# Brief: vertical take-off flying wing for drone watch

**Who and why**
- Airport police and civil protection bodies, buying by tender, must spot small drones over sites with no runway.
- They want an electric flying-wing drone that takes off and lands vertically, then cruises on its wing.

**Targets**
- Payload 3 kg, radar and camera included.
- Take-off mass 10 kg at most.
- One hour's flight per battery with all sensors on, at 18 m/s or faster.
- Span 3 m at most. It breaks down by hand, without tools, into pieces no longer than 1.5 m.
- Bears 3 g in flight.
- Lands on short grass with at least 75 mm under the camera.
- Works in rain and up to 40 °C.
- Crews replace a damaged lift motor or wing tip in the field, without soldering.

**Must carry (buyer's standard equipment)**
- Radar: 180 x 98 x 44 mm, 1.5 kg, 45 W, finned back, four M4 threads on 140 x 56 mm. It looks forward, 120° wide and 80° high.
- Camera turret: 0.85 kg, 86 mm square base, hangs below the aircraft and pans all round. Nothing may stand in its view in cruise.
- Battery: 22.2 V, 22 Ah, 210 x 90 x 70 mm, 2 kg, 300 A for 10 s. Crews change it by hand.

**Volume and cost**
- 150 a year.
- A premium product, but tenders are compared on price and on spares. Parts that serve in several places count in our favour.

**Maker**
- A general workshop that prints, machines and forms plastics, metal and wood.
- It cannot laminate glass or carbon, and 150 a year does not pay for large hardened moulds.

---

## What an hour in the air demands

At 10 kg each of four rotors lifts 24.7 N. A 305 mm disc then needs 290 W ideally, or about 630 W from the battery at 46% overall efficiency. That is 2.5 kW in all. The pack holds 22.2 x 22 = 488 Wh, so hovering alone would empty it in 12 minutes. Hover must last about a minute per flight, and the wing does the rest.

In cruise, a lift-to-drag ratio of 12 gives 8.2 N of drag. At 20 m/s and 60% efficiency that takes 270 W, and the sensors and electronics add about 85 W. After a minute of hover, the pack lasts about 1.2 hours.

The wing has 0.86 m². At 20 m/s it needs a lift coefficient of only 0.47.

## Separate rotors for lift and cruise

| Choice | Taken | Rejected | Why |
|---|---|---|---|
| Hover and cruise | Four fixed lift rotors, one pusher | Tilting the front rotors | The 114 mm pitch that suits hover gives no thrust at 20 m/s below 10,500 rpm |
| Attitude in hover | Level | Tail-sitter | A 10 m/s wind on the upright wing pushes with about 63 N, against 98 N of weight |
| Legs | Folding | Fixed 20 mm square struts | Four add about 7 N of drag, and stand in the camera's view |
| Wing joint | A swept spar each side | One straight tube across | It would cross the bay above the camera, which then couldn't be lifted out |
| Skins | Formed sheet on foam | Printed shells | Even with 0.9 mm walls they weigh at least a fifth more, and need many joints |

The motors stand 345 mm fore and aft of the arms' middle. There the discs clear the wing's edges by 8 to 10 mm in plan.

Each lift motor leans 6° outward. Its side force turns the aircraft with 0.9 N·m, in the same sense as the propeller's own 0.55 N·m, so yaw control is much stronger. The lean costs 0.5% of the lift.

## Where the weight sits

A tailless aircraft tolerates little shift of balance. The radar lies in the nose, the battery behind it and the camera behind that. Radar and camera balance at (1.5 x 161 + 0.85 x 335) / 2.35 = 224 mm behind the nose, 1 mm from the point set for the bay's load. Without the radar, ballast must go on its four screws.

## Carrying the wings

At 3 g, 84 N of lift acts outboard of the seam's inner end on each side, centred 420 mm further out: 35 N·m there. The 20 x 18 mm carbon spar has a section modulus of 270 mm³ and sees 130 MPa at most. A 10 x 8 mm tube carries on beyond the wing's kink, at about 70 MPa.

The spar slides 158 mm into a socket tube. That ends in the corner between bay wall and main frame, and the frame carries the bending across the body. The frame therefore has short slots, and the walls that cross it have the long ones.

A pin sets the wing's angle, a plug mates as the wing slides home, and a hook catches behind a sprung button. Pressing the button 4 mm frees the wing.

## Skins without laminating

The wing skins are 0.6 mm and the body's 0.7 mm. Sheet so thin would buckle alone, so webbed foam cores support it in the wings and the body's flanks. Plywood frames and walls support the centre. Spars are bonded at their inboard ends only and slide in the next rib, because the plastic skins grow more in the sun than carbon does.

## Four arms that swap

An arm holds motor, propeller, speed controller and leg. Two bolts and one plug release it. Its tube is 30 mm square with a 1 mm wall. A hard landing puts 74 N on a foot, 200 mm from the root fitting, and stresses the tube by only 14 MPa, against a yield of about 170 MPa. The printed pod and the leg still need a drop test. The leads and the leg's drive fill its inside.

Each motor is rated at 800 W, against 630 W in hover. Its peak of 0.95 N·m against 0.55 N·m in hover allows at most 1.7 times hover thrust, and less when the controller's 60 A limit or a spent pack holds it back.

A small gear motor turns an M4 screw, whose nut swings the leg through 100°. Air at 20 m/s and the leg's weight ask about 0.2 N·m, and the drive gives 0.4 N·m. The lowered leg stands 10° past upright, so the upward push of a landing presses it onto a stop and not onto the screw.

## Elevons driven from the tip

Servo and light sit in the wing tip, which is symmetrical about its middle plane and fits either wing. A coupling with a hub and a peg, 15 mm apart, drives the elevon's end and goes in at one angle only. Its play is about 0.06 / 15 rad, or 0.2°. The air load is about 0.06 N·m at 20 m/s, against the servo's 0.5 N·m.

## Materials and processes

| Pieces | Material | Process | What it asks of the shape |
|---|---|---|---|
| Shells, wing skins, hatches | ASA | Vacuum forming, routing | Open shapes; edges and holes trimmed in plan |
| Frames, walls, floor, deck | 3 mm plywood | Laser cutting | Flat, with slots and tenons that locate each other |
| Wing and stub cores | Rigid foam | Routing from both faces | Straight-through cells with round corners |
| Ribs, pods, pylons, tips, elevons, clips | PA12 | Powder printing | Ways out for powder; bearing seats reamed |
| Arm tubes, root fittings | Aluminium 6063-T6 | Sawing, drilling | Constant section |
| Trunnions, couplings, heat spreaders | Aluminium | Milling | Few set-ups |
| Sleeves, caps, bushes, pins | Aluminium, acetal, stainless steel | Turning | Round |
| Feet | EPDM | Moulding | A small two-part mould |

Spars, sockets and legs are bought carbon tube. Motors, propellers, controllers, servos and electronics are bought too, except the power board, which the workshop makes. Vacuum forming needs only soft moulds, and the feet's is small, so 150 a year calls for no large hardened one.

## Heat, water and cables

Two fans draw filtered air down the radar's fins and out through the belly. The main frame is closed behind the fins, which keeps that heat off the battery. Other air leaves through the pusher's pod.

The hatches press a 1.5 mm foam tape to 0.9 mm. Eight pairs of magnets hold their sides down, and catches keep them from flying off.

The power leads of battery, arms and pusher plug into one board. Arm leads run through the foam's cells, the pylons and the tubes, with two slack turns in each tube so that the pod can be drawn out. The long signal cables, from the nose, the antennas and the satellite receivers, run outside the bay walls.

## Building and servicing it

1. Bond frames, walls, floor and ribs into a skeleton, and set it in the lower shell over the cores.
2. Add nose, duct and buttons, then bond on the upper shell and pylons.
3. Build wings, arms and pusher as separate units, and fit the arms and the pusher.
4. Fit electronics, radar, camera and battery, then slide on the wings and close the hatches.

In service the front hatch opens by thumb, the battery lifts out by its handle, and a small screwdriver frees a tip.

## Check against the brief

- **Take-off mass, 10 kg: missed.** My budget was 9.15 kg with radar and camera. In these materials I estimate 9.97 kg, plus 0.36 kg of cables.
- **Payload, 3 kg: missed within the mass limit.** The bay is rated for it, but the aircraft would weigh about 11 kg. Formed plastic, plywood and printed nylon cost this weight. For both targets the empty aircraft must lose 10.33 + 0.65 - 10 = 0.98 kg; which skins, frames and prints can give it has to be worked out.
- **One hour at 18 m/s: to be tested.** The estimate is 1.2 hours at 20 m/s, with little reserve: it runs the pack flat, and each tenth of the charge kept back costs 8 minutes. The charge to keep for landing must be settled, and the drag measured.
- **Span: met,** 2.69 m.
- **Packing: met.** A wing with its spar is 1.14 m long and comes off by hand. The centre body with its arms measures 1.29 m at most, whichever way the propellers stand.
- **3 g: to be tested.** The spars see 130 MPa at most, and carbon tube laid mostly lengthwise bears over 500 MPa. The stress in the socket tubes is still to be calculated; they, the frames and the bonds need a load test.
- **Ground clearance: met under the camera,** 90 mm. But a pusher blade that stops upright reaches down to 30 mm above the ground, so taller grass can touch it. The pusher must park level before touchdown, which the model can't do yet.
- **Rain and 40 °C: to be tested.** The computer and radio run hottest.
- **Field replacement: met for tips, and for motors that leave their fuse whole.** Arms and tips plug in. But a lift motor that fails by a short also blows its fuse, and then the crew must change the power board too, which isn't shown to go without soldering until its small leads have plugs. One tip and one elevon serve both wings, but the arms come in two hands, each for two corners.
- **Radar view: missed.** The air data sensor and the aluminium probe stand right in front of the radar. A lift propeller can also stop with a blade as far in as 42° off the axis, seen from the middle of the radar's face, or 28° from its near end, and the view reaches 60°. The probe and its sensor must move to a wing's leading edge, outboard of the lift propellers, and the front propellers must park pointing at the near end of the radar's face. How to hold them there has to be worked out, and so have the probe's seat in the wing's foam and the way of its signal through the wing's plug. The propellers' hubs stand 260 mm to the side of that end and 161 mm ahead of it, or 58° off the axis, so the motors still shade the rim of the view; how much the radar loses there must be measured, and the buyer asked whether the rest is enough.
- **Camera view: missed astern.** The turning pusher reaches 98 mm below the camera's tilt axis, 339 mm behind it, so its blades cross the rear view down to 16° below level. Elsewhere, with the legs folded, nothing stands below level. Raising the pusher 98 mm would clear this but block the rear hatch, so the buyer must say whether the loss is acceptable.
- **Equipment fit: met** for radar, camera and battery. The bay is 216 mm wide and the battery 210 mm, the main frame's holes match the radar's 140 x 56 mm, and the camera's 86 mm base sits on a carrier of its own.
- **Price: not costed.** Parts and labour must be priced before a tender.

The controllers limit the motors' current, and one slow 150 A fuse protects the pack. A shorted motor lead could burn before that one blows, so each of the five has a fast 60 A fuse on the power board. It carries the 60 A that a lift controller may draw. At 300 A it opens within 0.1 s, in which the 14 AWG lead warms by about 11 °C. The fuses are soldered, so a blown one means another board, which four screws hold. Every lead is to unplug from it, but the model doesn't yet show the small leads' plugs there.

The model that follows has neither the lighter parts nor the moved probe, the parked propellers and the board's small plugs. All of these, and the buyer's answers, must come before release.

design.py (build123d, millimetres) builds the pieces and their assembly, and ends with product, the parts list, where each made piece names the folder of its shop programs. Its other words: bodies: what moves as one, the first standing still; joins: how the copies of a body hold; joints: a tree, each at 0 in the pose drawn; stops: copies that meet at the end of a range; loops: pins that close a linkage; couples: gears, screws, belts and cables; springs: their two ends; cables: drawn only; order: each copy with the way it comes from, and how far; show: about six seconds of the product at work; yearly: how many are made in a year; spec: the ratings, loads, sizes and flows of such a product; drives: what moves each axis; tools: tool points with their payload; balances: it walks, flies, swims or balances. Part 1 of 4:

FILE: design.py
import functools
import math

from build123d import *


# x runs to the right wing, y forward from the nose, z up from where the lowered feet stand.
# The right side is drawn; the left is its mirror.
UP, DOWN, FORE, AFT, RIGHT, LEFT = (0, 0, 1), (0, 0, -1), (0, 1, 0), (0, -1, 0), (1, 0, 0), (-1, 0, 0)

# ---- Wing and body
SKIN = 0.7
WING_SKIN = 0.6  # the wings' skins lie on foam cores
BOND, SEAT = 0.1, 0.3  # glue line, and the play of a round seat that is bonded
INSIDE, FLANGE = SKIN + BOND, 1.2  # depth of a rib's edge, and the wall of a sintered rib
SWEEP = math.tan(math.radians(23))
NOSE_ROUND, NOSE_POINT, LEAD_BACK = 15, 0.12, 4
CREASE_X, NOTCH_X, ROOT_X, KINK_X, END_X = 99, 193, 395, 985, 1318
TIP_Z = 221
# x: height of the leading edge, y and height of the trailing edge, rise above the chord, drop below it
STATIONS = {0: (235, -660, 236, 108, 68), CREASE_X: (249, -631, 240, 92, 70), NOTCH_X: (258, -506, 240, 44, 17),
            ROOT_X: (263, -508, 238, 38, 11), KINK_X: (269, -663, 263, 22, 9), END_X: (TIP_Z, -732, TIP_Z, 9, 9)}
# Fullness of the upper and of the lower curve at nose, middle and tail
# The belly and the section at the kink are reflexed, so that the aircraft cruises with its elevons some 5 deg up
HUMP = ((1.5, 3.4, 3.0), (1.6, 3.6, 3.0))
FOIL = ((3.3, 2.2, 1.5), (3.8, 1.8, 2.6))
KINK_FOIL = ((3.3, 2.0, 0.3), (3.8, 3.6, 5.5))
TIP_FOIL = ((3.1, 2.5, 2.6), (3.1, 2.5, 2.6))
SHAPES = {0: HUMP, CREASE_X: HUMP, NOTCH_X: FOIL, ROOT_X: FOIL, KINK_X: KINK_FOIL, END_X: TIP_FOIL}
# The sections of each panel
CROWN = tuple(CREASE_X * k / 9 for k in range(-9, 10))
BLEND = tuple(NOTCH_X + 4.5 * k for k in range(-2, 3))
FLANK = tuple(CREASE_X + (BLEND[0] - CREASE_X) * k / 5 for k in range(6))
STUB, INNER, OUTER = (BLEND[-1], ROOT_X), (ROOT_X, KINK_X), (KINK_X, END_X)
STUB_END = (ROOT_X, 520)

# ---- Hatches
HATCH_X, JOINT_Y, JOINT_SIDE_Y = 127, -446, -428
HATCH_FRONT = [(HATCH_X, -102, 5), (0, -36, 60)]
HATCH_REAR = [(123, -512, 40), (102, -589, 8), (0, -634, 120)]
HATCH_T, HATCH_GAP, SEAL_T, SEAL_W, FOAM_T = 0.9, 0.5, 0.9, 3, 1.5
THUMB_Y, THUMB_D, THUMB_HOLE, THUMB_SEAL = -425, 13, 17, 23
BAY_X, BRIDGE = 108, (-438, -455)  # half the width of the bay, and the strip between the openings
FRONT_OPENING = [(96, BRIDGE[0], 4), (BAY_X, -429, 4), (BAY_X, -104, 6), (0, -48, 50)]
REAR_OPENING = [(BAY_X, BRIDGE[1], 6), (BAY_X, -530, 20), (94, -582, 8), (0, -623, 110)]
CATCH_W, CATCH_T, CATCH_REACH, BARB = 16, 2.5, 9, 1.4
TWIN_T, TWIN_X = 2, (14, 26)  # the thumb catch has a spring on each side of its button
# Pairs of magnets draw the sides of the hatches onto their seals; the catches only keep a hatch from flying off. None is in the way of battery, camera or board.
MAGNET_D, MAGNET_T, MAGNET_X, MAGNET_DEPTH, FRONT_MAGNETS, REAR_MAGNET = 8, 3, 102, 12, (-162, -293, -364), -508
RAIL_T, RAIL_DEPTH, RAIL_PAD, HATCH_PLAY, TENON = 1.6, 5.5, 6, 0.5, (8, 4)

# ---- Wing joint. Its frame has x out along the spar and y forward along the seam.
SEAM_ANGLE, SEAM_GAP = 19.5, 0.4
SEAM = Location((ROOT_X, STATIONS[ROOT_X][1], 0), (0, 0, -SEAM_ANGLE))
BUTTON_A, BUTTON_B, BUTTON_W, BUTTON_L = -14, 237, 13, 26
BUTTON_FOOT, BUTTON_SHOULDER, BUTTON_TOP, BUTTON_PUSH, BUTTON_BASE = 270, 292.2, 294.6, 4, 30
SILL, HOOK_W, HOOK_H, HOOK_DROP = 277, 10, 6, 3
SPRING_D, SPRING_WIRE, SPRING_L, SPRING_FREE, SPRING_Z = 6, 0.6, 20, 28, 253
DRAIN_D, DRAIN_Z = 3, SPRING_Z + 1  # rain that passes the button runs out of the spring's well into the wing seam
SPAR_B, SPAR_Z, SPAR_D, SPAR_WALL, SPAR_IN, SPAR_OUT = 195, 273, 20, 1, 160, 560
SOCKET_D, SOCKET_BORE, SOCKET_FROM, SOCKET_TO = 22, 20.1, -352, -2
PIN_B, PIN_Z, PIN_D, PIN_L = 105, 254, 8, 36
LEAD_B, LEAD_Z = 150, 261  # the wing's plug
RIB_W, RIB_T = 11, 2
# The spars are bonded at their inboard ends only and slide in the next rib, so that the skins can grow in the sun.
SPAR_PLAY, SPAR_FLOAT = 0.2, 2.5  # round the spar and beyond its end
OUTER_SPAR_D, OUTER_SPAR = 10, ((KINK_X - 4, -480, 276), (END_X - 4, -597, TIP_Z + 0.5))

# ---- Foam cores
# Their webs run along the span and keep the skins from buckling. A solid nose and tail give both skins a face to be bonded to.
WEB_T, CELL_R, NOTCH_W, CORE_CHORD = 3, 6.2, 12.4, (0.025, 0.99)
STUB_CORE, INNER_CORE, OUTER_CORE = (204, 342.8), (24.2, KINK_X - 26), (KINK_X + 24, END_X - 42)  # x of the ends; the inner core starts along the spar
# Front edge, webs and rear edge: y at both ends of the stub's core, and per cent of the chord at both ends of the wing's panels
STUB_WEBS = [(-188.4, -226.4), (-190, -228), (-217, -265), (-251, -300), (-284, -323), (-317, -346), (-350, -378), (-383, -404), (-415, -430), (-416.6, -431.6)]
INNER_WEBS = [(u, u) for u in (0.5, 3, 19, 31.5, 44, 56.5, 69, 81.5, 94, 97)]
OUTER_WEBS = [(0.5, 0.5), (3, 3.5), (17, 13), (36, 30), (55, 47), (73, 57), (73.7, 58)]

# ---- Elevon and tip. TIP lies in the tip's middle plane, HINGE has x along the hinge.
ELEVON_X, HINGE_INNER_Y, HINGE_OUTER_Y = 1006, -647, -679
HINGE_INNER, HINGE_OUTER = Vector(ELEVON_X, -649.5, 259.6), Vector(END_X + 2.5, -683.3, TIP_Z - 0.3)
DROOP = math.degrees(math.atan2(HINGE_INNER.Z - HINGE_OUTER.Z, HINGE_OUTER.X - HINGE_INNER.X))
HINGE_L = (HINGE_OUTER - HINGE_INNER).length
HINGE_SWEEP = math.degrees(math.asin((HINGE_INNER.Y - HINGE_OUTER.Y) / HINGE_L))
TIP = Location(HINGE_OUTER, (0, DROOP, 0))
SKEW = Rot(0, 0, -HINGE_SWEEP)
HINGE = TIP * SKEW
ELEVON_THROW, ELEVON_NOSE, ELEVON_EDGE = 25, (2.5, 5.9), 1.2
# x in the tip: y of its leading and its trailing edge, and half its thickness
TIP_ROWS = [(0, 119, -49, 10.6), (12, 113, -55, 10.6), (20, 108, -59, 9.8), (23.5, 103, -61, 8), (25, 98, -61.5, 5.5)]
# The coupling is screwed to the servo. Its hub carries the elevon's end and its peg drives it, so the two go together at one angle only.
COUPLING, COUPLING_D, ARM_T, PEG_Q, PEG_D, PEG_LONG, DRIVE_PLAY = (-8.6, -0.6), 8, 2, -15, 4, 3.4, 0.03
COUPLING_SEAT, COUPLING_LEAD = -6.1, 0.7  # where the head of its screw bears, and its chamfers
# With the tip off, the elevon hangs on a pin at its root and on a screw and bush in the lug. Take out that screw, and it comes off.
HINGE_PIN, HINGE_PIN_OUT, HINGE_SCREW, ELEVON_SWING = (1.5, 16), 7, (-11, 2.2, 13), 2.2
LUG, LUG_R, LUG_PLAY, BUSH_D, BUSH_PLAY = (-16, -13), 3.6, 0.4, 4, 0.05
SPLINE_D, SPLINE_DEPTH, SPLINE_RELIEF = 5, 4, 0.5  # 5 mm servo spline
SERVO = (1.2, 20.2, -5.5, 22.5, -5, 5)
SPIGOT_Q, SPIGOT_W, SPIGOT_H, SPIGOT_END, CLAW_Q, LAMP_Q, LAMP_D = 54, 18, 9, -20, 34, 72, 7
CLAW_W, CLAW_H, CLAW_END, CLAW_FACE, CLAW_BARB, CLAW_LEDGE, SPIGOT_PLAY = 2.5, 8, -32, -27, 1.2, 4, 0.15

# ---- Arms. An arm's frame lies on the tube's centre line under the motor, with y pointing away from the wing.
ARM_X, ARM_MID_Y, ARM_REACH, ARM_Z = 350, -323, 345, 217
MOTOR_CANT = 6
# name, side, end, blade angle. Rotors on a diagonal turn the same way.
ARMS = [("front right", 1, 1, 120), ("rear left", -1, -1, 8), ("front left", -1, 1, 102), ("rear right", 1, -1, 153)]
TUBE_W, TUBE_WALL, NECK_Y, TUBE_END = 30, 1, -79, -295
FITTING_L, FITTING_TOP, FITTING_CHEEK, FITTING_DOWN, FITTING_PLAY = 80, 3, 1.7, -5, 0.2
UP_SCREWS, CROSS_BOLTS, CROSS_Z = (TUBE_END + 12, TUBE_END + 62), (TUBE_END + 22, TUBE_END + 70), -1
FITTING_HOLE, FITTING_HOLES, FITTING_WINDOW, FITTING_WINDOWS = 20, (TUBE_END + 37,), (12, 5), (TUBE_END + 9, TUBE_END + 38, TUBE_END + 54)  # to lighten it
PYLON_Z, PYLON_W, PYLON_WALL = ARM_Z + TUBE_W / 2 + FITTING_TOP, 33.6, 2
ARM_RIB_W, KEY_X, KEY_Z, KEY_D, KEY_L = 14, 8, -7, 3, 12  # a pin in the arm's root lets it go on at a corner of its own hand only
ARM_SLEEVE_D, ARM_SLEEVE_FLANGE, ARM_SLEEVE_Z = 8, (11, 2), 250  # it hangs by its flange in the arm rib, and reaches down to the fitting
PLUG_Z, SPIGOT_L, POD_SCREW_Y, POD_SCREW_Z = 6, 36, -97, 3
# y: half width, bottom, top, fullness
POD_ROWS = [(NECK_Y, 17.5, -17, 18, 6), (-60, 17.8, -17, 18, 5.5), (-40, 19, -17.3, 18, 4.5), (-20, 23, -18.5, 17.5, 3.3), (0, 25.8, -19, 16.5, 2.8),
            (16, 24, -17, 15, 2.5), (30, 17.5, -12.5, 12.5, 2.3), (40, 9.5, -6, 8, 2.1), (45, 3.5, -1, 4.5, 2), (46, 1.2, 0.8, 2.8, 2)]
POD_WALL, SEAT_Z, WELL_D = 1.3, 2, 46.5
SPREADER_Y, SPREADER_W, SPREADER_L, SPREADER_T, SPREADER_Z, SPREADER_R = -52.5, 35, 51, 4.5, 20, 7
GROOVE_X, GROOVE_W, GROOVE_L, GROOVE_DEPTH, SPREADER_SCREW_X, SPREADER_SINK = 5.5, 4, 38, 3, 14.2, 2.6
ESC_W, ESC_L, ESC_H, ESC_LEAD = 22, 38, 11, 1.6
MOTOR_D, MOTOR_H, MOTOR_PCD, PROP_HOLES = 44.5, 33, 25, 12  # motor base: four M3 on 25; propeller hub: two M3 12 apart
BEARING_Z, SEAT_T, VENT_R, VENT_D = (2, 20), 4, 16.5, 7
MOTOR_SLEEVE_D, MOTOR_FLANGE = 5.5, (8, 1.5)  # the motor's screws clamp these sleeves, and not the nylon
MOTOR_SLEEVE_L = SEAT_T - 0.25  # the flange beds into the thinnest seat before the sleeve meets the motor; drawn before tightening
HUB_D, HUB_H, CAP_H, PILOT_D = 20, 7, 4, 4
LIFT_R, LIFT_PITCH = 152.5, 114
BLADE = [(0.04, 0.085), (0.13, 0.13), (0.24, 0.185), (0.38, 0.205), (0.55, 0.19), (0.75, 0.15), (0.9, 0.11), (0.97, 0.078), (1, 0.04)]  # radius and chord, in blade radii

# ---- Legs
PIVOT_Y, PIVOT_Z, LEG_SWING = -49, -28, 100
LEG_W, LEG_WALL, LEG_FROM, LEG_TO, FOOT_L = 20, 0.8, 16, 178, 12
SCREW_Z, SCREW_PITCH, SCREW_L = -7.5, 0.7, 64  # M4 lead screw
LEVER_ANGLE = LEG_SWING / 2
NUT_TRAVEL = 2 * (SCREW_Z - PIVOT_Z) * math.tan(math.radians(LEVER_ANGLE))
NUT_Y = PIVOT_Y + NUT_TRAVEL / 2
NUT_D, NUT_W, NUT_PIN, NUT_L = 8, 8, 3.95, 25
TRUNNION_W, HUB_R, LEVER_L, LEVER_W, LEVER_R, TANG_L, FORK_W, FORK_FROM = 18.2, 7, 34.5, 11, 2, 18, 8.4, 15.5
STOP_CUT = 2.4  # takes the corner off the lever, so that it lies flat on its stop
STOP_Y = PIVOT_Y - LEVER_L * math.sin(math.radians(LEVER_ANGLE)) - (LEVER_W / 2 - STOP_CUT) * math.cos(math.radians(LEVER_ANGLE))
CHEEK_X, CHEEK_T, GEARMOTOR_Y, GEARMOTOR_L = 9.9, 3.7, -84, 25
COLLAR_AT, COLLAR_T = 1.2, 2  # a thin nut on the lead screw passes its pull to the pod, and spares the gear motor
KEEPER_Y, FOOT_PLUG, FOOT_CORE = GEARMOTOR_Y - GEARMOTOR_L - 1, 10, 11
PIVOT_D, PIVOT_PLAY, PIVOT_HEAD, PIVOT_BUSH_D, BUSH_FLANGE = 4, 0.04, (7, 1.2), 6, (8, 0.7)
PIVOT_GRIP, PIVOT_END, CLIP_GROOVE, CLIP_W, CLIP_D, CLIP_T = 2 * (CHEEK_X + CHEEK_T) + 0.4, 1.5, 3.2, 0.7, 7, 0.6  # DIN 6799 clip 3.2
# Two sealed switches hang from a rail over the nut. Each trips half a millimetre before the end of its way, and the bridge brakes the motor.
SWITCH, SWITCH_Z, SWITCH_BACK, LEAF_T, LEAF_W, LEAF_RAMP, LEAF_PRESS = (5.3, 8.3, 5.5), 0.5, 7, 0.3, 3, 30, 0.7
SWITCH_RAIL = (7.8, 3, 7)  # width, underside and top

# ---- Pusher. Its frame has z pointing aft from the motor's seat.
PUSHER_Z, PUSHER_SEAT_Y, PUSHER_W, PUSHER_R, PUSHER_PITCH, PUSHER_ANGLE = 208, -626, 48, 178, 220, 27
PUSHER = Location((0, PUSHER_SEAT_Y, PUSHER_Z), (90, 0, 0))
PUSHER_HUB_Z, PUSHER_HUB_H, PUSHER_SHAFT, PUSHER_THREAD_L = 43, 10, 6, 12
CONE_D, CONE_L = 20, 32
PUSHER_SCREWS, PUSHER_PLUG_Z = [(x, y) for y in (-533, -568) for x in (-17.5, 17.5)], 221
PUSHER_ESC = Pos(0, -587, 186)  # the controller lies on a heat spreader in the pod's belly, in the air stream

PLY = 3
MAIN_Y, BAY_FRAME_Y, REAR_FRAME_Y = -184.5, -446.5, -521.5
WALL_FROM, WALL_TO, LAP_Z, FLOOR_Z, DECK_Z, DECK_END = -150, -574, 255, 208, 235, -576
MAIN_LAP_Z = 212  # the main frame carries the wings' bending, so its slots are short and the bay walls' are long
FLOOR_TABS, DECK_TABS, TAB_L = (-235, -372), (-485, -535), 20
TRUNK_X, MAIN_HOLE_Z, TRUNK_Z = 121, 236, 272  # signal cables run along the outside of the bay walls, through both frames
GROMMET_D, GROMMET_BORE, GROMMET_RIM = 14, 11, 1.5
STIFFENER_W, STIFFENER_Z = 10, 245  # the bay frame is shallow in the wing
RIB_HOLE, GNSS_HOLE = (-364, 257), (-236, 268)  # the cables of the wing and of the satellite receiver pass the arm rib
FRAME_TENONS, TENON_L = {MAIN_Y: (261, 277), BAY_FRAME_Y: (242, 249)}, 6  # the ends of the frames in the arm ribs

# ---- Nose
PROBE_Z, PROBE_D, PROBE_OUT, PROBE_IN, STATIC_Y = STATIONS[0][0], 4, 67, 44, 40
SLEEVE_D, SLEEVE_L, SHANK_D, SHANK_L = 11, 18, 6, 18
NIPPLE_D, NIPPLE_X, NIPPLE_L, HOSE_D, HOSE_L, HOSE_RISE = 3, 3.5, 7, 4.6, 24, 25  # the hoses rise, so that rain runs back to the drain
HOSES = Location((0, -PROBE_IN, PROBE_Z), (90 - HOSE_RISE, 0, 0))  # its z runs along them
SEAM_STRIP, STRIP_T, STRIP_JOINT = (0.02, 0.04, 0.08), 1, 160  # the strips behind the body's leading edge: front, inside and rear

RADAR = (-90, 90, -183, -139, 204, 302)
RADAR_SCREWS = [(x, z) for x in (-70, 70) for z in (232, 288)]
LOAD_Y = -225  # the bay's load balances here, which keeps the aircraft's balance point 5% of the mean chord ahead of its neutral point
FINS, FIN_PITCH, FIN_GAP, FIN_DEPTH = 20, 6, 4, 14  # the main frame closes them to upright channels
FAN_W, FAN_T, FAN_HOLES, FAN_Z, DUCT_X, DUCT_WALL = 40, 10, 32, 187, 61, 1.2
FANS = [(side * (FAN_W / 2 + 0.5), RADAR[2] + FAN_W / 2 + DUCT_WALL + 0.4) for side in (1, -1)]
INLETS, INLET_PITCH, INLET_Y, INLET, FILTER_T = 5, 16, -112, (30, 8), 5
BATTERY = (-105, 105, -280, -190, FLOOR_Z + 2, FLOOR_Z + 72)
STRAP_X, STRAP_W, STRAP_T = 55, 20, 1.2
CAMERA_Y, CAMERA_HOLE, CAMERA_BASE, CAMERA_Z, TILT_Z, BALL_R = -335, 84, 86, FLOOR_Z + 3, 128, 38
CAMERA_SCREWS, CAMERA_EAR_Z = [(x, CAMERA_Y + y) for x in (-49, 49) for y in (-30, 30)], FLOOR_Z + 10
GUIDE_X, GUIDE_W, GUIDE_H, CARRIER_HOOK, CARRIER_RIM = 101, 24, 32, (2.4, 20), (3, 13)
GUIDE_TENON, CARRIER_KEY, KEY_PEG, PULL = (12, 8, 16), (50, -41), 6, (10, 28)
POST_H, POST_SPIGOT = 6, 4
BOARD_Y, BOARD_W, BOARD_L, BOARD_T, BOARD_Z = -413, 190, 56, 1.6, FLOOR_Z + POST_H
BOARD_HOLES = [(x, y) for x in (-66, 66) for y in (-19, 23)]
# Every lead plugs into the board. The sockets, from its middle; those for power with the pitch of their pins and the size of their holes.
BATTERY_PORT, BATTERY_PITCH, BATTERY_HOLE, BRANCH_PITCH, BRANCH_HOLE = (-42, -20), 14, 6.4, 7.2, 4.5
ARM_BRANCHES, PUSHER_BRANCH = {1: (83, 22), -1: (83, -22)}, (0, 22)
FUSE, FUSES = (11, 8, 5), [*((side * 66, y) for side in (1, -1) for y in (8, -8)), (0, 8)]  # one for each motor's lead
ARM_PORTS, WING_PORT, PUSHER_PORT, PILOT_PORT, SENSE_PORT = {1: (90, 8.5), -1: (90, -8.5)}, (81, 0), (12, -23.5), (44, -23.5), (24, -23.5)
PAYLOAD_PORT, CAMERA_PORT, COMPUTER_PORT, FAN_PORT = (-38, 23), (-18, 23), (38, 23), (54, 23)
PILOT, COMPUTER, RADIO = (0, -492, 44, 62, 18), (68, -502, 62, 88, 26), (-72, -496, 48, 70, 16)  # x, y, width, length, height
COMPUTER_FAN = (COMPUTER[0], COMPUTER[1] - 13, DECK_Z + POST_H + COMPUTER[4])  # it comes on the heat sink, and blows down into the fins
DAMPER_D, DAMPER_H = 10, 8
RANGER, RANGER_LEAD = (-44, -26, -502, -470, 204, DECK_Z - PLY), (-37, -477)
RANGER_SCREWS = [((RANGER[0] + RANGER[1]) / 2, y) for y in (-488, -497)]
AIRSPEED = (-9, 9, -6, 6, HOSE_L, HOSE_L + 22)  # in the frame of the hoses
# The satellite receivers hold the compasses, far from the heavy leads. Each slides into the face of a body rib, and is reached with the wing off.
GNSS_W, GNSS_H, GNSS_EAR, GNSS_SCREW_Z, AERIAL_X, AERIAL_Z = 36, 12, (9, 1.5), -9, 156, 246
GNSS_AT = SEAM * Location((-4.2, 275, 271), (0, 0, -90))
# width, height and length of each plug's body
POWER_PLUG, WING_PLUG, TIP_PLUG, BATTERY_PLUG, BRANCH_PLUG = (20, 10, 12), (14, 8, 10), (10, 5, 8), (28, 13, 18), (16, 8, 12)
# Each job has a plug of its own size, so that none goes into another's socket.
PLUGS = {"Sensor": (8, 4.4, 5), "Link": (10.5, 4.4, 5), "Data": (13, 4.4, 5), "Trunk": (19.5, 4.4, 5), "Supply": (8, 7, 6), "Radar": (10.5, 5.6, 8), "Coaxial": (5, 5, 6)}
PLUG_GRIP = 0.01  # on each side of its nose
PILOT_TOP, RADIO_TOP, CAMERA_TOP = DECK_Z + DAMPER_H + PILOT[4], DECK_Z + POST_H + RADIO[4], CAMERA_Z + 22
# The sockets of the bought units, by unit and lead: the plug, where it lies, and which way it faces
PILOT_FRONT, PILOT_BACK, COMPUTER_FRONT, COMPUTER_BACK = (unit[1] + way * unit[3] / 2 for unit in (PILOT, COMPUTER) for way in (1, -1))
SOCKETS = {("Autopilot", "board"): ("Trunk", (7, PILOT_FRONT, 256), FORE),
           ("Autopilot", "power"): ("Link", (-11, PILOT_FRONT, 248), FORE),
           ("Autopilot", "computer"): ("Link", (-10, PILOT_BACK, 252), AFT),
           ("Autopilot", "range"): ("Sensor", (-PILOT[2] / 2, RANGER_LEAD[1], 252), LEFT),
           ("Autopilot", "airspeed"): ("Sensor", (12, -490, PILOT_TOP), UP),
           ("Autopilot", "right satellite"): ("Link", (12, -476, PILOT_TOP), UP),
           ("Autopilot", "left satellite"): ("Link", (-12, -476, PILOT_TOP), UP),
           ("Computer", "power"): ("Supply", (COMPUTER[0] - 12, COMPUTER_FRONT, 250), FORE),
           ("Computer", "camera"): ("Data", (COMPUTER[0] + 2, COMPUTER_FRONT, 250), FORE),
           ("Computer", "autopilot"): ("Link", (COMPUTER[0] - 11, COMPUTER_BACK, 252), AFT),
           ("Computer", "radar"): ("Data", (COMPUTER[0] - COMPUTER[2] / 2, -530, 251), LEFT),
           ("Computer", "radio"): ("Data", (COMPUTER[0] + 8, COMPUTER_BACK, 247), AFT),
           ("Radio", "computer"): ("Data", (RADIO[0], RADIO[1] - RADIO[3] / 2, 247), AFT),
           ("Radio", "right antenna"): ("Coaxial", (RADIO[0] + 18, -486, RADIO_TOP), UP),
           ("Radio", "left antenna"): ("Coaxial", (RADIO[0] - 18, -486, RADIO_TOP), UP),
           ("Radar", "power"): ("Radar", (RADAR[0], -146, 232.8), LEFT),
           ("Radar", "data"): ("Data", (RADAR[0], -146, 239.2), LEFT),
           ("Airspeed sensor", "autopilot"): ("Sensor", tuple((HOSES * Pos(AIRSPEED[1], 0, AIRSPEED[5] - 8)).position), RIGHT),
           ("Camera base", "power"): ("Supply", (-18, CAMERA_Y - 28, CAMERA_TOP), UP),
           ("Camera base", "data"): ("Data", (25, CAMERA_Y - 25, CAMERA_TOP), UP)}

FLOOR = Pos(0, 0, BALL_R - TILT_Z)


# ---------------------------------------------------------------- The outer shape

def mix(a, b, s):
    return a + (b - a) * s


def between(x):
    """Leading edge, trailing edge, and the weights of the upper and the lower curve, between two stations."""
    xs = list(STATIONS)
    k = min(sum(x > v for v in xs[1:]), len(xs) - 2)
    a, b = xs[k], xs[k + 1]
    s = swell = (x - a) / (b - a)
    lead = -SWEEP * x - LEAD_BACK
    if k == 0:
        s = (math.hypot(x, NOSE_ROUND) - NOSE_ROUND) / (math.hypot(b, NOSE_ROUND) - NOSE_ROUND)
        lead, swell = (-SWEEP * b - LEAD_BACK) * s, s * mix(0.6, 1, s)
    elif k == 1:
        swell = s * mix(1.7, 1, s)
    weights = [mix(STATIONS[a][3 + i] * p, STATIONS[b][3 + i] * q, swell) for i in (0, 1) for p, q in zip(SHAPES[a][i], SHAPES[b][i])]
    return [lead, *(mix(p, q, s) for p, q in zip(STATIONS[a][:3], STATIONS[b][:3])), *weights]


@functools.cache
def station(x):
    """The section at x. The body's flank runs out into the wing in a blend."""
    x = abs(x)
    row = between(x)
    if BLEND[0] < x < BLEND[-1]:
        s = (x - BLEND[0]) / (BLEND[-1] - BLEND[0])
        row = [mix(mix(a, b, s), mix(b, c, s), s) for a, b, c in zip(between(BLEND[0]), between(NOTCH_X), between(BLEND[-1]))]
    return *row[:4], (row[4:7], row[7:])


def foil(x, t, side, depth=0.0):
    """(y, z) at a depth under the upper (side 1) or lower (-1) surface; t is 0 at the leading and 1 at the trailing edge."""
    y0, z0, y1, z1, curves = station(x)
    a, b, c = curves[side < 0]

    def inside(t):
        u = t * mix(NOSE_POINT, 1, t)
        return mix(y0, y1, u), mix(z0, z1, u) + side * t * (1 - u) * (a * (1 - u) ** 2 + 2 * b * u * (1 - u) + c * u * u)

    (y, z), (ya, za), (yb, zb) = inside(t), inside(t - 1e-4), inside(t + 1e-4)
    return y, z + side * (SKIN - depth) * math.hypot(1, (zb - za) / (yb - ya))


def level(x, y, side, depth=0.0):
    """The height of that surface over a point of the plan."""
    y0, _, y1, _, _ = station(x)
    t = (math.sqrt(NOSE_POINT ** 2 + 4 * (1 - NOSE_POINT) * (y - y0) / (y1 - y0)) - NOSE_POINT) / (2 - 2 * NOSE_POINT)
    return foil(x, t, side, depth)[1]


def curve(x, side, depth, first=0.0, last=1.0):
    return [Vector(x, *foil(x, mix(first, last, k / 24), side, depth)) for k in range(25)]


def closed(*runs):
    """A closed wire: each run of points is a spline, and straight lines join the runs."""
    edges = []
    for run, following in zip(runs, runs[1:] + runs[:1]):
        if len(run) > 1:
            edges.append(Edge.make_spline(run, parameters=list(range(len(run)))))
        edges.append(Edge.make_line(run[-1], following[0]))
    return Wire(edges)


def lofted(section, panels):
    """One solid through section(x), smooth within each panel and creased between panels."""
    parts = [Solid.make_loft([section(x) for x in xs], ruled=len(xs) == 2) for xs in panels]
    walls = [xs[0] for xs in panels[1:]]
    faces = [f for p in parts for f in p.faces() if not any(all(abs(v.X - x) < 1e-3 for v in f.vertices()) for x in walls)]
    return Solid(Shell(faces)).fix()


def across(*panels):
    """The crown, and these panels on both sides of it."""
    return [[-x for x in xs[::-1]] for xs in panels[::-1]] + [CROWN, *panels]


def skin(side, panels, thickness=SKIN):
    """The upper or lower skin. The two meet at the leading edge, where both are bonded to the nose of a core or to a strip."""
    return lofted(lambda x: closed(curve(x, side, SKIN - thickness), curve(x, side, SKIN)[::-1]), panels)


@functools.cache
def layer(outside, inside, side=1):
    """A layer that follows the top of the body, or its belly, between two depths."""
    return lofted(lambda x: closed(curve(x, side, outside, 0.1, 0.995), curve(x, side, inside, 0.1, 0.995)[::-1]), across(FLANK))


@functools.cache
def room(depth, *panels, first=0.1, last=0.94):
    """What lies deeper than depth between the skins."""
    return lofted(lambda x: closed(curve(x, 1, depth, first, last), curve(x, -1, depth, first, last)[::-1]), panels)


# ---------------------------------------------------------------- Features that recur

def contour(corners, inset=0.0):
    """A face through corners (x, y) or (x, y, radius), drawn in by inset."""
    if sum(a[0] * b[1] - a[1] * b[0] for a, b in zip(corners, [*corners[1:], corners[0]])) < 0:
        corners = corners[::-1]
    points, runs = [Vector(*c[:2]) for c in corners], []
    for k, corner in enumerate(corners):
        a, b = (points[k] - points[k - 1]).normalized(), (points[(k + 1) % len(points)] - points[k]).normalized()
        turn, radius = math.atan2(a.cross(b).Z, a.dot(b)), (*corner, 0)[2]
        inward = Vector(0, 0, 1).cross(a + b).normalized()
        p, reach = points[k] + inward * (inset / math.cos(turn / 2)), radius * abs(math.tan(turn / 2))
        runs.append([p - a * reach, p + inward * math.copysign(radius / math.cos(turn / 2) - radius, turn), p + b * reach] if reach > 1e-3 else [p])
    edges = []
    for run, following in zip(runs, runs[1:] + runs[:1]):
        edges += [Edge.make_three_point_arc(*run)] if len(run) > 1 else []
        edges += [Edge.make_line(run[-1], following[0])] if (run[-1] - following[0]).length > 1e-5 else []
    return Face(Wire(edges))


def symmetric(side):
    """Corners of a right half, and their mirror."""
    return [*side, *((-c[0], *c[1:]) for c in side[::-1] if c[0])]


def place(location, *point):
    return (location * Pos(*point)).position


def heading(location, *way):
    return place(location, *way) - location.position


def block(x0, x1, y0, y1, z0, z1, at=Location()):
    return at * Solid.make_box(abs(x1 - x0), abs(y1 - y0), abs(z1 - z0), Plane((min(x0, x1), min(y0, y1), min(z0, z1))))


def rod(start, end, d, at=Location(), d_end=None):
    axis = Vector(end) - Vector(start)
    base = Plane(start, z_dir=axis)
    return at * (Solid.make_cone(d / 2, d_end / 2, axis.length, base) if d_end else Solid.make_cylinder(d / 2, axis.length, base))


def bore(start, end, d, at=Location(), lead=0.4):
    """A hole with a lead-in at its mouth."""
    way = (Vector(end) - Vector(start)).normalized()
    return [rod(start, end, d, at), rod(Vector(start) - way * 0.1, Vector(start) + way * lead, d + 2 * lead + 0.2, at, d)]


def flat(*solids):
    return [s for item in solids for s in (item if isinstance(item, list) else [item])]


def join(*solids):
    for solid in flat(*solids):
        add(solid)


def cut(*solids):
    for solid in flat(*solids):
        add(solid, mode=Mode.SUBTRACT)


def upright(face, mode):
    """Cuts or trims the piece in hand straight up through a plan."""
    extrude(face, amount=400, dir=(0, 0, 1), mode=mode)


def prism(corners, plane, length, start=0.0):
    return Solid.extrude(plane.offset(start) * contour(corners), plane.z_dir * length)


def turned(profile):
    """A piece turned about z from its (radius, z) corners."""
    with BuildPart() as piece:
        with BuildSketch(Plane.XZ):
            add(contour(profile))
        revolve(axis=Axis.Z)
    return piece.part


def tube(d, inner, length):
    with BuildPart() as piece:
        with BuildSketch():
            Circle(d / 2)
            Circle(inner / 2, mode=Mode.SUBTRACT)
        extrude(amount=length)
    return piece.part


def mirrored(part):
    with BuildPart() as left:
        add(mirror(part, Plane.YZ, mode=Mode.PRIVATE))
    return left.part


def rib(panels, blank, pockets, keep=(), last=0.94):
    """A sintered rib: the blank, trimmed to the skins, with pockets that leave a flange under each skin."""
    hollow = room(INSIDE + FLANGE, *panels, first=0.17, last=0.87)
    with BuildPart() as piece:
        join(blank, list(keep))
        add(room(INSIDE, *panels, last=last), mode=Mode.INTERSECT)
        for pocket in pockets:
            cut(list(hollow.intersect(pocket.cut(*keep) if keep else pocket).solids()))
    return piece.part


def plug(size):
    """The male half of a keyed plug. It mates along -y at the origin."""
    w, h, length = size
    with BuildPart() as piece:
        Box(w, length, h, align=(Align.CENTER, Align.MIN, Align.CENTER))
        join(plug_nose(size, 0))
        chamfer(piece.faces().sort_by(Axis.Y)[0].edges(), size[1] / 12)
    return piece.part


def plug_nose(size, play):
    w, h, key = size[0] / 2 - 1.3 + play, size[1] / 2 - 1.1 + play, size[1] / 5
    return prism([(-w, -h), (w - key, -h), (w, key - h), (w, h - key), (w - key, h), (-w, h)], Plane.XZ, size[2] / 2 + (0.15 if play else 0))


def socket(size):
    w, h, length = size
    with BuildPart() as piece:
        join(block(-w / 2, w / 2, -length, 0, -h / 2, h / 2))
        cut(plug_nose(size, 0.05))
    return piece.part


def pocket_for(size, at, way):
    """The seat of a plug (way 1) or a socket (way -1), with a way for its wires behind a shoulder."""
    w, h, length = size[0] / 2 + BOND, size[1] / 2 + BOND, size[2]
    return [block(-w, w, -way, way * length, -h, h, at), block(1.1 - w, w - 1.1, 0, way * (length + 6), 0.6 - h, h - 0.6, at)]


def hatch_plan(front, inset=0.0):
    gap = HATCH_GAP if front else -HATCH_GAP
    return contour(symmetric([(CREASE_X + 3, JOINT_Y + gap, 4), (HATCH_X, JOINT_SIDE_Y + gap, 2), *(HATCH_FRONT if front else HATCH_REAR)]), inset)


def opening(front, inset=0.0):
    return contour(symmetric(FRONT_OPENING if front else REAR_OPENING), inset)


def body_plan():
    return contour(symmetric([tuple(place(SEAM, -SEAM_GAP, b, 0))[:2] for b in (-200, 600)]))


def hinge_line(x):
    """Where the wing's skins end ahead of the elevon."""
    return mix(HINGE_INNER_Y, HINGE_OUTER_Y, (x - ELEVON_X) / (END_X - ELEVON_X))


def wing_plan():
    root, far = [tuple(place(SEAM, SEAM_GAP, b, 0))[:2] for b in (400, -300)], END_X + 10
    return contour([*root, (ELEVON_X - 1, root[1][1]), (ELEVON_X - 1, hinge_line(ELEVON_X - 1), 1.6), (far, hinge_line(far)), (far, root[0][1])])


# ---------------------------------------------------------------- Skins and hatches

def make_upper_shell():
    with BuildPart() as shell:
        add(skin(1, across(FLANK, BLEND, STUB, STUB_END)))
        upright(body_plan(), Mode.INTERSECT)
        with BuildSketch() as holes:
            add([opening(True), opening(False)])
            with Locations(SEAM * Pos(BUTTON_A, BUTTON_B)):
                button = SlotOverall(BUTTON_L + 0.8, BUTTON_W + 0.8, rotation=90)
            mirror(button, about=Plane.YZ)
            add(probe_notch())
        upright(holes.sketch, Mode.SUBTRACT)
    return shell.part


def probe_notch():
    return contour(symmetric([(SHANK_D / 2 + 0.5, 5), (SHANK_D / 2 + 0.5, -4, 1.6)]))


def make_lower_shell():
    with BuildPart() as shell:
        add(skin(-1, across(FLANK, BLEND, STUB, STUB_END)))
        upright(body_plan(), Mode.INTERSECT)
        with BuildSketch() as holes:
            add(probe_notch())
            add(contour(symmetric([(PUSHER_W / 2 + 0.5, -700), (PUSHER_W / 2 + 0.5, REAR_FRAME_Y - PLY / 2, 1.6)])))
            with Locations((0, CAMERA_Y)):
                Circle(CAMERA_HOLE / 2)
            with Locations(((RANGER[0] + RANGER[1]) / 2, (RANGER[2] + RANGER[3]) / 2)):
                RectangleRounded(RANGER[1] - RANGER[0] + 1.5, RANGER[3] - RANGER[2] + 1.5, 3.5)
            # Cooling air comes in under the nose. The fans draw it through the radar and blow it out below; the rest leaves through the pusher pod.
            with Locations((0, INLET_Y)), GridLocations(INLET_PITCH, 0, INLETS, 1):
                SlotOverall(*INLET, rotation=90)
            with Locations(FANS), GridLocations(FAN_W / 3, 0, 3, 1):
                SlotOverall(FAN_W - 6, INLET[1] + 1, rotation=90)
            for side in (1, -1):
                with Locations((side * ARM_X, ARM_MID_Y)):
                    RectangleRounded(22, 54, 4)
                with Locations([(side * ARM_X, ARM_MID_Y + end * (ARM_REACH + y)) for end in (1, -1) for y in UP_SCREWS]):
                    Circle(ARM_SLEEVE_D / 2 + 0.4)
        upright(holes.sketch, Mode.SUBTRACT)
    return shell.part


def make_front_hatch():
    with BuildPart() as hatch:
        add(layer(-SEAL_T - HATCH_T, -SEAL_T))
        upright(hatch_plan(True), Mode.INTERSECT)
        with BuildSketch() as hole, Locations((0, THUMB_Y + 1)):
            Circle(THUMB_HOLE / 2)
        upright(hole.sketch, Mode.SUBTRACT)
    return hatch.part


def make_rear_hatch():
    with BuildPart() as hatch:
        add(layer(-SEAL_T - HATCH_T, -SEAL_T))
        upright(hatch_plan(False), Mode.INTERSECT)
    return hatch.part


def seal(front):
    """Foam tape 3 x 1.5 round the opening, where the bay walls carry the shell. It is drawn as the hatch squeezes it, by 40%."""
    with BuildPart() as tape:
        add(layer(-SEAL_T, 0))
        upright(opening(front, -0.3 - SEAL_W), Mode.INTERSECT)
        upright(opening(front, -0.3), Mode.SUBTRACT)
    return tape.part


def make_front_seal():
    return seal(True)


def make_rear_seal():
    return seal(False)


def hatch_pad(y0, y1, half):
    """A pad that is bonded under a hatch."""
    return layer(BOND - SEAL_T, 1.6).intersect(block(-half, half, y0, y1, 0, 400)).solids()[0]


def opening_edge(front):
    """y of the far edge of an opening, on the centre line."""
    box = opening(front).bounding_box()
    return box.max.Y if front else box.min.Y


def under_hatch(plan, depth):
    """What lies over a plan, from the hatch down to a depth."""
    return layer(BOND - SEAL_T, depth).intersect(Solid.extrude(plan, (0, 0, 400))).solids()[0]


def strip(x0, x1, y0, y1):
    return contour([(x0, y0), (x1, y0), (x1, y1), (x0, y1)])


def magnet_frame(y):
    """Where the two magnets of a pair meet, on the right."""
    return Pos(MAGNET_X, y, round(level(MAGNET_X, y, 1) - MAGNET_DEPTH))


def magnet_boss(y, side=1):
    at, r = magnet_frame(y).position, BAY_X - MAGNET_X - HATCH_PLAY
    boss = rod((side * at.X, y, at.Z), (side * at.X, y, 360), 2 * r).intersect(layer(BOND - SEAL_T, 20)).solids()[0]
    return boss, bore((side * at.X, y, at.Z), (side * at.X, y, at.Z + MAGNET_T), MAGNET_D + 0.2, lead=0.2)


@functools.cache
def make_right_hatch_rail():
    """It stiffens the hatch's side, stands as a lip inside the seal, and holds three magnets."""
    x, y0, y1 = BAY_X - HATCH_PLAY - 0.2, FRONT_OPENING[1][1] + 6, FRONT_OPENING[2][1] - 6
    with BuildPart() as rail:
        join(under_hatch(strip(x - RAIL_PAD, x, y0, y1), 0.3), under_hatch(strip(x - RAIL_T, x, y0, y1), RAIL_DEPTH))
        for boss, seat in map(magnet_boss, FRONT_MAGNETS):
            join(boss)
            cut(seat)
    return rail.part


def cross_bow(y, half, web=RAIL_T):
    """A T-shaped stiffener across a hatch."""
    return [under_hatch(strip(-half, half, y - w / 2, y + w / 2), depth) for w, depth in ((RAIL_PAD, 0.3), (web, RAIL_DEPTH))]


def make_hatch_bow():
    with BuildPart() as bow:
        join(cross_bow(REAR_MAGNET, MAGNET_X))
        for boss, seat in (magnet_boss(REAR_MAGNET, side) for side in (1, -1)):
            join(boss)
            cut(seat)
    return bow.part


def make_magnet_bracket():
    """Its tenon is bonded into the bay wall."""
    r, wall, low = MAGNET_D / 2 + 1.4, BAY_X - MAGNET_X, -MAGNET_T - 1.2
    with BuildPart() as bracket:
        join(prism([(-r, -r, r - 0.1), (wall, -r), (wall, r), (-r, r, r - 0.1)], Plane.XY, -low, low))
        join(prism([(0, low), (wall, low - TENON[1]), (wall + PLY, low - TENON[1]), (wall + PLY, low)], Plane.XZ, TENON[0], -TENON[0] / 2))
        cut(bore((0, 0, 0), (0, 0, -MAGNET_T), MAGNET_D + 0.2, lead=0.2))
    return bracket.part


def make_hatch_tongue():
    """It reaches under the shell. Its shoulder keeps the hatch from creeping forward off the catch."""
    edge = opening_edge(True)
    under = lambda y, depth: (y, level(0, y, 1, depth))
    with BuildPart() as tongue:
        join(hatch_pad(edge - 26, edge - 4, 9), hatch_pad(edge - 5, edge - 0.6, 4))
        join(layer(SKIN + 0.2, 4).intersect(block(-6, 6, edge - 12, edge + 6, 0, 400)).solids())
        cut(prism([under(edge + 2, 0.5), under(edge + 7, 0.5), under(edge + 7, 2.8)], Plane.YZ, 14, -7))
    return tongue.part


def catch(edge, way, depth, t=CATCH_T, half=CATCH_W / 2, pad=16):
    """A U spring under a hatch, bonded on with the hatch held shut. Its barb hooks under the shell's edge, which lies toward way."""
    y = lambda back: edge - way * back
    top, root = min(level(0, y(back), 1, SKIN) for back in (0, -BARB)) - 0.15, y(CATCH_REACH)
    low = min(top, level(0, root, 1, SKIN)) - depth
    corners = [(root, level(0, root, 1, 1)), (root, low + t, 1), (y(0.3 + t), low + t, 1), (y(0.3 + t), top + 0.3), (y(0.3), top + 0.3), (y(0.3), top),
               (y(-BARB), top), (y(-BARB), top - 0.8), (y(0.3), top - 4.5), (y(0.3), low, 1 + t), (y(CATCH_REACH + t), low, 1 + t),
               (y(CATCH_REACH + t), level(0, y(CATCH_REACH + t), 1, 1))]
    with BuildPart() as spring:
        add(hatch_pad(y(CATCH_REACH - 1), y(CATCH_REACH + pad), half + 2))
        join(prism(corners, Plane.YZ, 2 * half, -half))
    return spring.part


def thumb_disc(d, outside, inside, y=THUMB_Y + 1):
    return layer(outside, inside).intersect(rod((0, y, 300), (0, y, 350), d)).solids()[0]


def make_hatch_catch():
    """The thumb pushes its button forward. The button's flange slides on the foam ring."""
    edge, under = BRIDGE[0], lambda y, depth: (y, level(0, y, 1, depth))
    with BuildPart() as piece:
        join(catch(edge, -1, 13, TWIN_T, TWIN_X[1], 26), cross_bow(edge + CATCH_REACH + 6, BAY_X - RAIL_PAD - 2, CATCH_T))
        cut(block(-TWIN_X[0], TWIN_X[0], edge + 0.3 + TWIN_T, edge + 30, 200, 400))
        cut([block(side * CATCH_W / 2, side * 40, edge - 5, edge + 0.3, 200, 400) for side in (1, -1)])
        join(prism([under(edge + 0.5, 0.8), under(THUMB_Y + 4, 0.8), under(THUMB_Y + 4, 4), under(edge + 0.5, 4)], Plane.YZ, 12, -6))
        join(thumb_disc(THUMB_SEAL + 1, 0.1, 1.5), thumb_disc(THUMB_D, -SEAL_T - HATCH_T - 0.3, 1, THUMB_Y))
    return piece.part


def make_thumb_seal():
    """A ring of the same foam, which keeps rain off the power board. It is drawn free; the button's flange squeezes it by a third."""
    with BuildPart() as ring:
        add(thumb_disc(THUMB_SEAL, -SEAL_T, FOAM_T - SEAL_T))
        cut(rod((0, THUMB_Y + 1, 300), (0, THUMB_Y + 1, 350), THUMB_HOLE))
    return ring.part


def rear_clip(edge, way, depth):
    """A catch between two shoulders, which stand against the shell's edge and keep the hatch from sliding."""
    y0, y1 = sorted((edge + way, edge - way * (CATCH_REACH + 6)))
    with BuildPart() as clip:
        add(catch(edge, way, depth))
        for side in (1, -1):
            join(under_hatch((strip(side * (CATCH_W / 2 + 1), side * (CATCH_W / 2 + 4), y0, y1) & opening(False, HATCH_PLAY)).face(), 4))
    return clip.part


def make_front_clip():
    """A screwdriver frees it from the front bay, through a hole in the bay frame."""
    return rear_clip(BRIDGE[1], 1, 14)


def make_tail_clip():
    return rear_clip(opening_edge(False), -1, 12)


def wing_skin(side):
    with BuildPart() as sheet:
        add(skin(side, [INNER, OUTER], WING_SKIN))
        upright(wing_plan(), Mode.INTERSECT)
        if side < 0:  # a small screwdriver through this hole frees the tip's claw
            x, y, _ = place(HINGE, CLAW_END + 1.5, CLAW_Q - 2, 0)
            cut(rod((x, y, 150), (x, y, 300), 6))
    return sheet.part


@functools.cache
def make_right_upper_skin():
    return wing_skin(1)


@functools.cache
def make_right_lower_skin():
    return wing_skin(-1)


# ---------------------------------------------------------------- Frames of the centre body

def plate_outline(spot, runs, thickness, top=None, tenon=None):
    """The outline of a flat frame between the skins. spot(s, t) is the place in plan of s along it and t across it."""
    edge = lambda side: [[Vector(s, side * min(side * level(*spot(s, t * thickness / 2), side, INSIDE) for t in (-1, 1))) for s in run] for run in runs]
    edges, (upper, lower) = [], (edge(1), edge(-1))
    if top:
        upper = [[Vector(runs[0][0], top), Vector(runs[-1][-1], top)]]
    for run in upper + lower:
        edges.append(Edge.make_spline(run) if len(run) > 2 else Edge.make_line(*run))
    for end, way in ((0, -1), (-1, 1)):
        s = runs[end][end]
        tab = [(s, tenon[1]), (s + way * TENON_L, tenon[1]), (s + way * TENON_L, tenon[0]), (s, tenon[0])] if tenon else []
        edges += Wire.make_polygon([upper[end][end], *tab, lower[end][end]], close=False).edges()
    return Face(Wire(edges))


def steps(a, b, count=16):
    return [mix(a, b, k / count) for k in range(count + 1)]


def frame_outline(y):
    """From arm rib to arm rib, with a tenon into each."""
    end = ARM_X - ARM_RIB_W / 2
    return plate_outline(lambda s, t: (s, y + t), across(FLANK, BLEND, steps(BLEND[-1], end, 6)), PLY, tenon=FRAME_TENONS[y])


def window(x0, x1, y0, y1, r=0):
    """Cuts a window out of the sketch in hand."""
    add(contour([(x0, y0, r), (x1, y0, r), (x1, y1, r), (x0, y1, r)]), mode=Mode.SUBTRACT)


def holes(d, *points):
    with Locations(*points):
        Circle(d / 2, mode=Mode.SUBTRACT)


def plate(sketch, thickness=PLY):
    with BuildPart() as piece:
        extrude(sketch, amount=thickness / 2, both=True, dir=(0, 0, 1))
    return piece.part


def make_main_frame():
    """It is closed behind the radar's fins, and keeps their heat off the battery."""
    with BuildSketch() as frame:
        add(frame_outline(MAIN_Y))
        window(-56, 56, RADAR[5] + 4, RADAR[5] + 14, 4)
        holes(4.5, *RADAR_SCREWS)
        for side in (1, -1):
            window(side * (BAY_X - 0.1), side * (BAY_X + PLY + 0.1), 150, MAIN_LAP_Z)
            rail = level(BAY_X, MAIN_Y, 1) - RAIL_DEPTH - 2
            window(side * (BAY_X - RAIL_PAD - 1.5), side * BAY_X, rail, 400)
            window(side * 78, side * 100, 216, 290, 10)
            holes(GROMMET_D, (side * TRUNK_X, MAIN_HOLE_Z))
            for x0, x1, z0, z1 in ((182, 226, 250, 284), (236, 280, 254, 282), (290, 330, 258, 280)):
                window(side * x0, side * x1, z0, z1, 10)
    return plate(frame.sketch)

def make_bay_frame():
    with BuildSketch() as frame:
        add(frame_outline(BAY_FRAME_Y))
        window(-24, 24, 213, 230, 4)
        window(-24, 92, 242, 298, 10)
        window(-96, -34, 242, 298, 12)
        holes(8, (0, level(0, BAY_FRAME_Y, -1) + 1))  # water runs through to the camera's opening
        holes(6, (0, level(0, BRIDGE[1], 1) - 7))  # for freeing the rear hatch
        for side in (1, -1):
            window(side * (BAY_X - 0.1), side * (BAY_X + PLY + 0.1), 150, LAP_Z)
            holes(GROMMET_D, (side * TRUNK_X, TRUNK_Z))
            window(side * 34, side * 96, 197, 224, 10)
    return plate(frame.sketch)


def make_frame_stiffener():
    with BuildPart() as stiffener:
        with BuildSketch():
            Rectangle(STIFFENER_W, STIFFENER_W)
            Rectangle(STIFFENER_W - 2, STIFFENER_W - 2, mode=Mode.SUBTRACT)
        extrude(amount=ARM_X - ARM_RIB_W / 2 - BAY_X - PLY - 2)
    return stiffener.part


def make_grommet():
    half = [(GROMMET_D / 2, PLY / 2), (GROMMET_D / 2 + GROMMET_RIM, PLY / 2), (GROMMET_D / 2 + GROMMET_RIM, PLY / 2 + GROMMET_RIM, 1),
            (GROMMET_BORE / 2, PLY / 2 + GROMMET_RIM, 1)]
    return turned([*half, *((r, -z, *round_off) for r, z, *round_off in half[::-1])])


def make_rear_frame():
    with BuildSketch() as frame:
        add(plate_outline(lambda s, t: (s, REAR_FRAME_Y + t), [steps(-90, 90)], PLY, top=DECK_Z - PLY))
        w, h = POWER_PLUG[0] / 2 + BOND, POWER_PLUG[1] / 2 + BOND
        window(-w, w, PUSHER_PLUG_Z - h, PUSHER_PLUG_Z + h)
        holes(6, (-16.5, 221), (16.5, 221))
    return plate(frame.sketch)


def make_bay_wall():
    with BuildSketch() as wall:
        add(plate_outline(lambda s, t: (BAY_X + PLY / 2 + t, s), [steps(WALL_TO, WALL_FROM, 24)], PLY))
        for y, z in ((MAIN_Y, MAIN_LAP_Z), (BAY_FRAME_Y, LAP_Z)):
            window(y - PLY / 2 - 0.1, y + PLY / 2 + 0.1, z, 400)
        for ys, z in ((FLOOR_TABS, FLOOR_Z), (DECK_TABS, DECK_Z)):
            for y in ys:
                window(y - TAB_L / 2 - 0.1, y + TAB_L / 2 + 0.1, z - PLY - 0.1, z + 0.1)
        for y in (*FRONT_MAGNETS, REAR_MAGNET):
            z = magnet_frame(y).position.Z - MAGNET_T - 1.2
            window(y - TENON[0] / 2 - 0.1, y + TENON[0] / 2 + 0.1, z - TENON[1] - 0.1, z + 0.1)
        w, h, z = GUIDE_TENON
        window(CAMERA_Y - w / 2 - 0.1, CAMERA_Y + w / 2 + 0.1, FLOOR_Z + z - h / 2 - 0.1, FLOOR_Z + z + h / 2 + 0.1)
        window(-316, -230, 218, 306, 16)
        window(-352, -326, 248, 306, 10)
        window(-436, -362, 218, 298, 12)
        window(-496, -456, 243, 282, 8)
        window(-548, -504, 242, 261, 9)
        window(-176, -158, 214, 284, 8)
    return plate(wall.sketch)


def tabbed(y0, y1, tabs):
    """The plan of a plate between the bay walls, with tabs through both."""
    side = [(BAY_X, y0), *(p for y in tabs for p in ((BAY_X, y + TAB_L / 2), (BAY_X + PLY, y + TAB_L / 2), (BAY_X + PLY, y - TAB_L / 2),
                                                     (BAY_X, y - TAB_L / 2))), (BAY_X, y1)]
    return contour(symmetric(side))


def make_floor():
    with BuildSketch() as floor:
        add(tabbed(MAIN_Y - PLY / 2, BAY_FRAME_Y + PLY / 2, FLOOR_TABS))
        holes(CAMERA_HOLE, (0, CAMERA_Y))
        holes(KEY_PEG + 0.6, (CARRIER_KEY[0], CAMERA_Y + CARRIER_KEY[1]))
        holes(POST_SPIGOT + 0.2, *((x, BOARD_Y + y) for x, y in BOARD_HOLES))
        window(-54, 54, BOARD_Y - 23, BOARD_Y + 23, 10)
        window(-34, 34, BATTERY[2] + 12, BATTERY[3] - 12, 12)
        for side in (1, -1):
            window(side * 70, side * 94, BATTERY[2] + 14, BATTERY[3] - 14, 8)
            window(side * 60, side * 92, CAMERA_Y - 34, CAMERA_Y + 40, 10)
            window(side * 76, side * 96, BOARD_Y - 23, BOARD_Y + 26, 8)
            for y in (BATTERY[2] - 0.4, BATTERY[3] + 0.4):
                window(side * STRAP_X - 11, side * STRAP_X + 11, y - 1.5, y + 1.5)
    return plate(floor.sketch)


def make_deck():
    with BuildSketch() as deck:
        add(tabbed(BAY_FRAME_Y - PLY / 2, DECK_END, DECK_TABS))
        holes(3.4, *PUSHER_SCREWS, *RANGER_SCREWS)
        holes(9, RANGER_LEAD)
        holes(POST_SPIGOT + 0.2, *unit_holes(COMPUTER), *unit_holes(RADIO))
        window(-9, 9, -564, -530, 6)
        for x, y, w, length, _ in (COMPUTER, RADIO):
            window(x - w / 2 + 6, x + w / 2 - 6, y - length / 2 + 16, y + length / 2 - 16, 8)
        window(-96, -32, -568, -542, 8)
        window(32, 96, -568, -553, 6)
    return plate(deck.sketch)


def spar_rod(a0, a1, d, b=SPAR_B, z=SPAR_Z):
    return rod((a0, b, z), (a1, b, z), d, SEAM)


def spar_bore(a0, a1, d, b=SPAR_B, z=SPAR_Z):
    return bore((a0, b, z), (a1, b, z), d, SEAM)


def make_socket_tube():
    return tube(SOCKET_D, SOCKET_BORE, SOCKET_TO - SOCKET_FROM)


def make_socket_shoe():
    """Ties the end of a spar socket into the corner of bay wall and main frame."""
    x, y, down = BAY_X + PLY, MAIN_Y - PLY / 2, Pos(0, 0, -SPAR_Z)
    with BuildPart() as shoe:
        join(prism([(x, y), (x + 38, y), (x + 38, y - 2), (x + 2, y - 2), (x + 2, y - 38), (x, y - 38)], Plane.XY, 32, -16))
        join(prism([(x + 1, y - 1), (x + 36, y - 1), (x + 30, y - 22), (x + 1, y - 22)], Plane.XY, 2, -1))
        join(split(down * spar_rod(SOCKET_FROM - 30, SOCKET_FROM + 16, SOCKET_D + 3.4), Plane.YZ.offset(x + 1), mode=Mode.PRIVATE))
        cut([down * s for s in spar_bore(SOCKET_FROM + 16, SOCKET_FROM, SOCKET_D + SEAT)], down * spar_rod(SOCKET_FROM + 40, SOCKET_FROM + 10, SOCKET_D + SEAT),
            down * spar_rod(SOCKET_FROM - 12, SOCKET_FROM, SOCKET_D - 2))
    return shoe.part


def arm_screws():
    return [(ARM_X, ARM_MID_Y + end * (ARM_REACH + y)) for end in (1, -1) for y in UP_SCREWS]


def make_arm_sleeve():
    """The screw draws the fitting against its end, metal on metal. Its flange hangs the arm on the rib."""
    r, (rim, t), length = ARM_SLEEVE_D / 2, ARM_SLEEVE_FLANGE, ARM_SLEEVE_Z - PYLON_Z
    return turned([(2, -length), (r - 0.4, -length), (r, 0.4 - length), (r, 0), (rim / 2, 0), (rim / 2, t), (2, t)])


@functools.cache
def make_right_arm_rib():
    x0, x1 = ARM_X - ARM_RIB_W / 2, ARM_X + ARM_RIB_W / 2
    sides = [block(x0 - 1, ARM_X - 0.8, BAY_FRAME_Y + 3, MAIN_Y - 3, 200, 320), block(ARM_X + 0.8, x1 + 1, -500, -100, 200, 320)]
    bosses = [rod((x, y, 220), (x, y, 320), ARM_RIB_W - 0.2) for x, y in arm_screws()]
    mortises = [block(x0, ARM_X, y - PLY / 2 - 1.6, y + PLY / 2 + 1.6, 200, 320) for y in FRAME_TENONS]
    a = (ARM_X - place(SEAM, 0, SPAR_B, 0).X) / math.cos(math.radians(SEAM_ANGLE))
    arch = block(ARM_X - 4, ARM_X + 4, ARM_MID_Y - 56, ARM_MID_Y + 34, 200, 320)  # solid round the way of the arms' cables
    with BuildPart() as piece:
        add(rib([STUB], block(x0, x1, -500, -100, 200, 320), sides, [*bosses, *mortises, arch, spar_rod(a - 9, a + 9, SOCKET_D + 3.4)]))
        cut(spar_rod(a - 30, a + 30, SOCKET_D + SEAT))
        cut(prism([(ARM_MID_Y + 20, 220), (ARM_MID_Y + 20, 261, 4), (ARM_MID_Y - 22, 261, 4), (ARM_MID_Y - 22, 220)], Plane.YZ, 30, ARM_X - 15))
        cut(rod((x0 - 2, *GNSS_HOLE), (x1 + 2, *GNSS_HOLE), 26), rod((x0 - 2, *RIB_HOLE), (x1 + 2, *RIB_HOLE), 10))
        cut([block(x0 - 1, x0 + TENON_L + 0.2, y - PLY / 2 - 0.2, y + PLY / 2 + 0.2, z0 - 0.2, z1 + 0.2) for y, (z0, z1) in FRAME_TENONS.items()])
        for x, y in arm_screws():
            cut(bore((x, y, ARM_SLEEVE_Z), (x, y, 220), ARM_SLEEVE_D + SEAT, lead=0.3), rod((x, y, ARM_SLEEVE_Z), (x, y, 320), ARM_SLEEVE_FLANGE[0] + 0.4))
    return piece.part
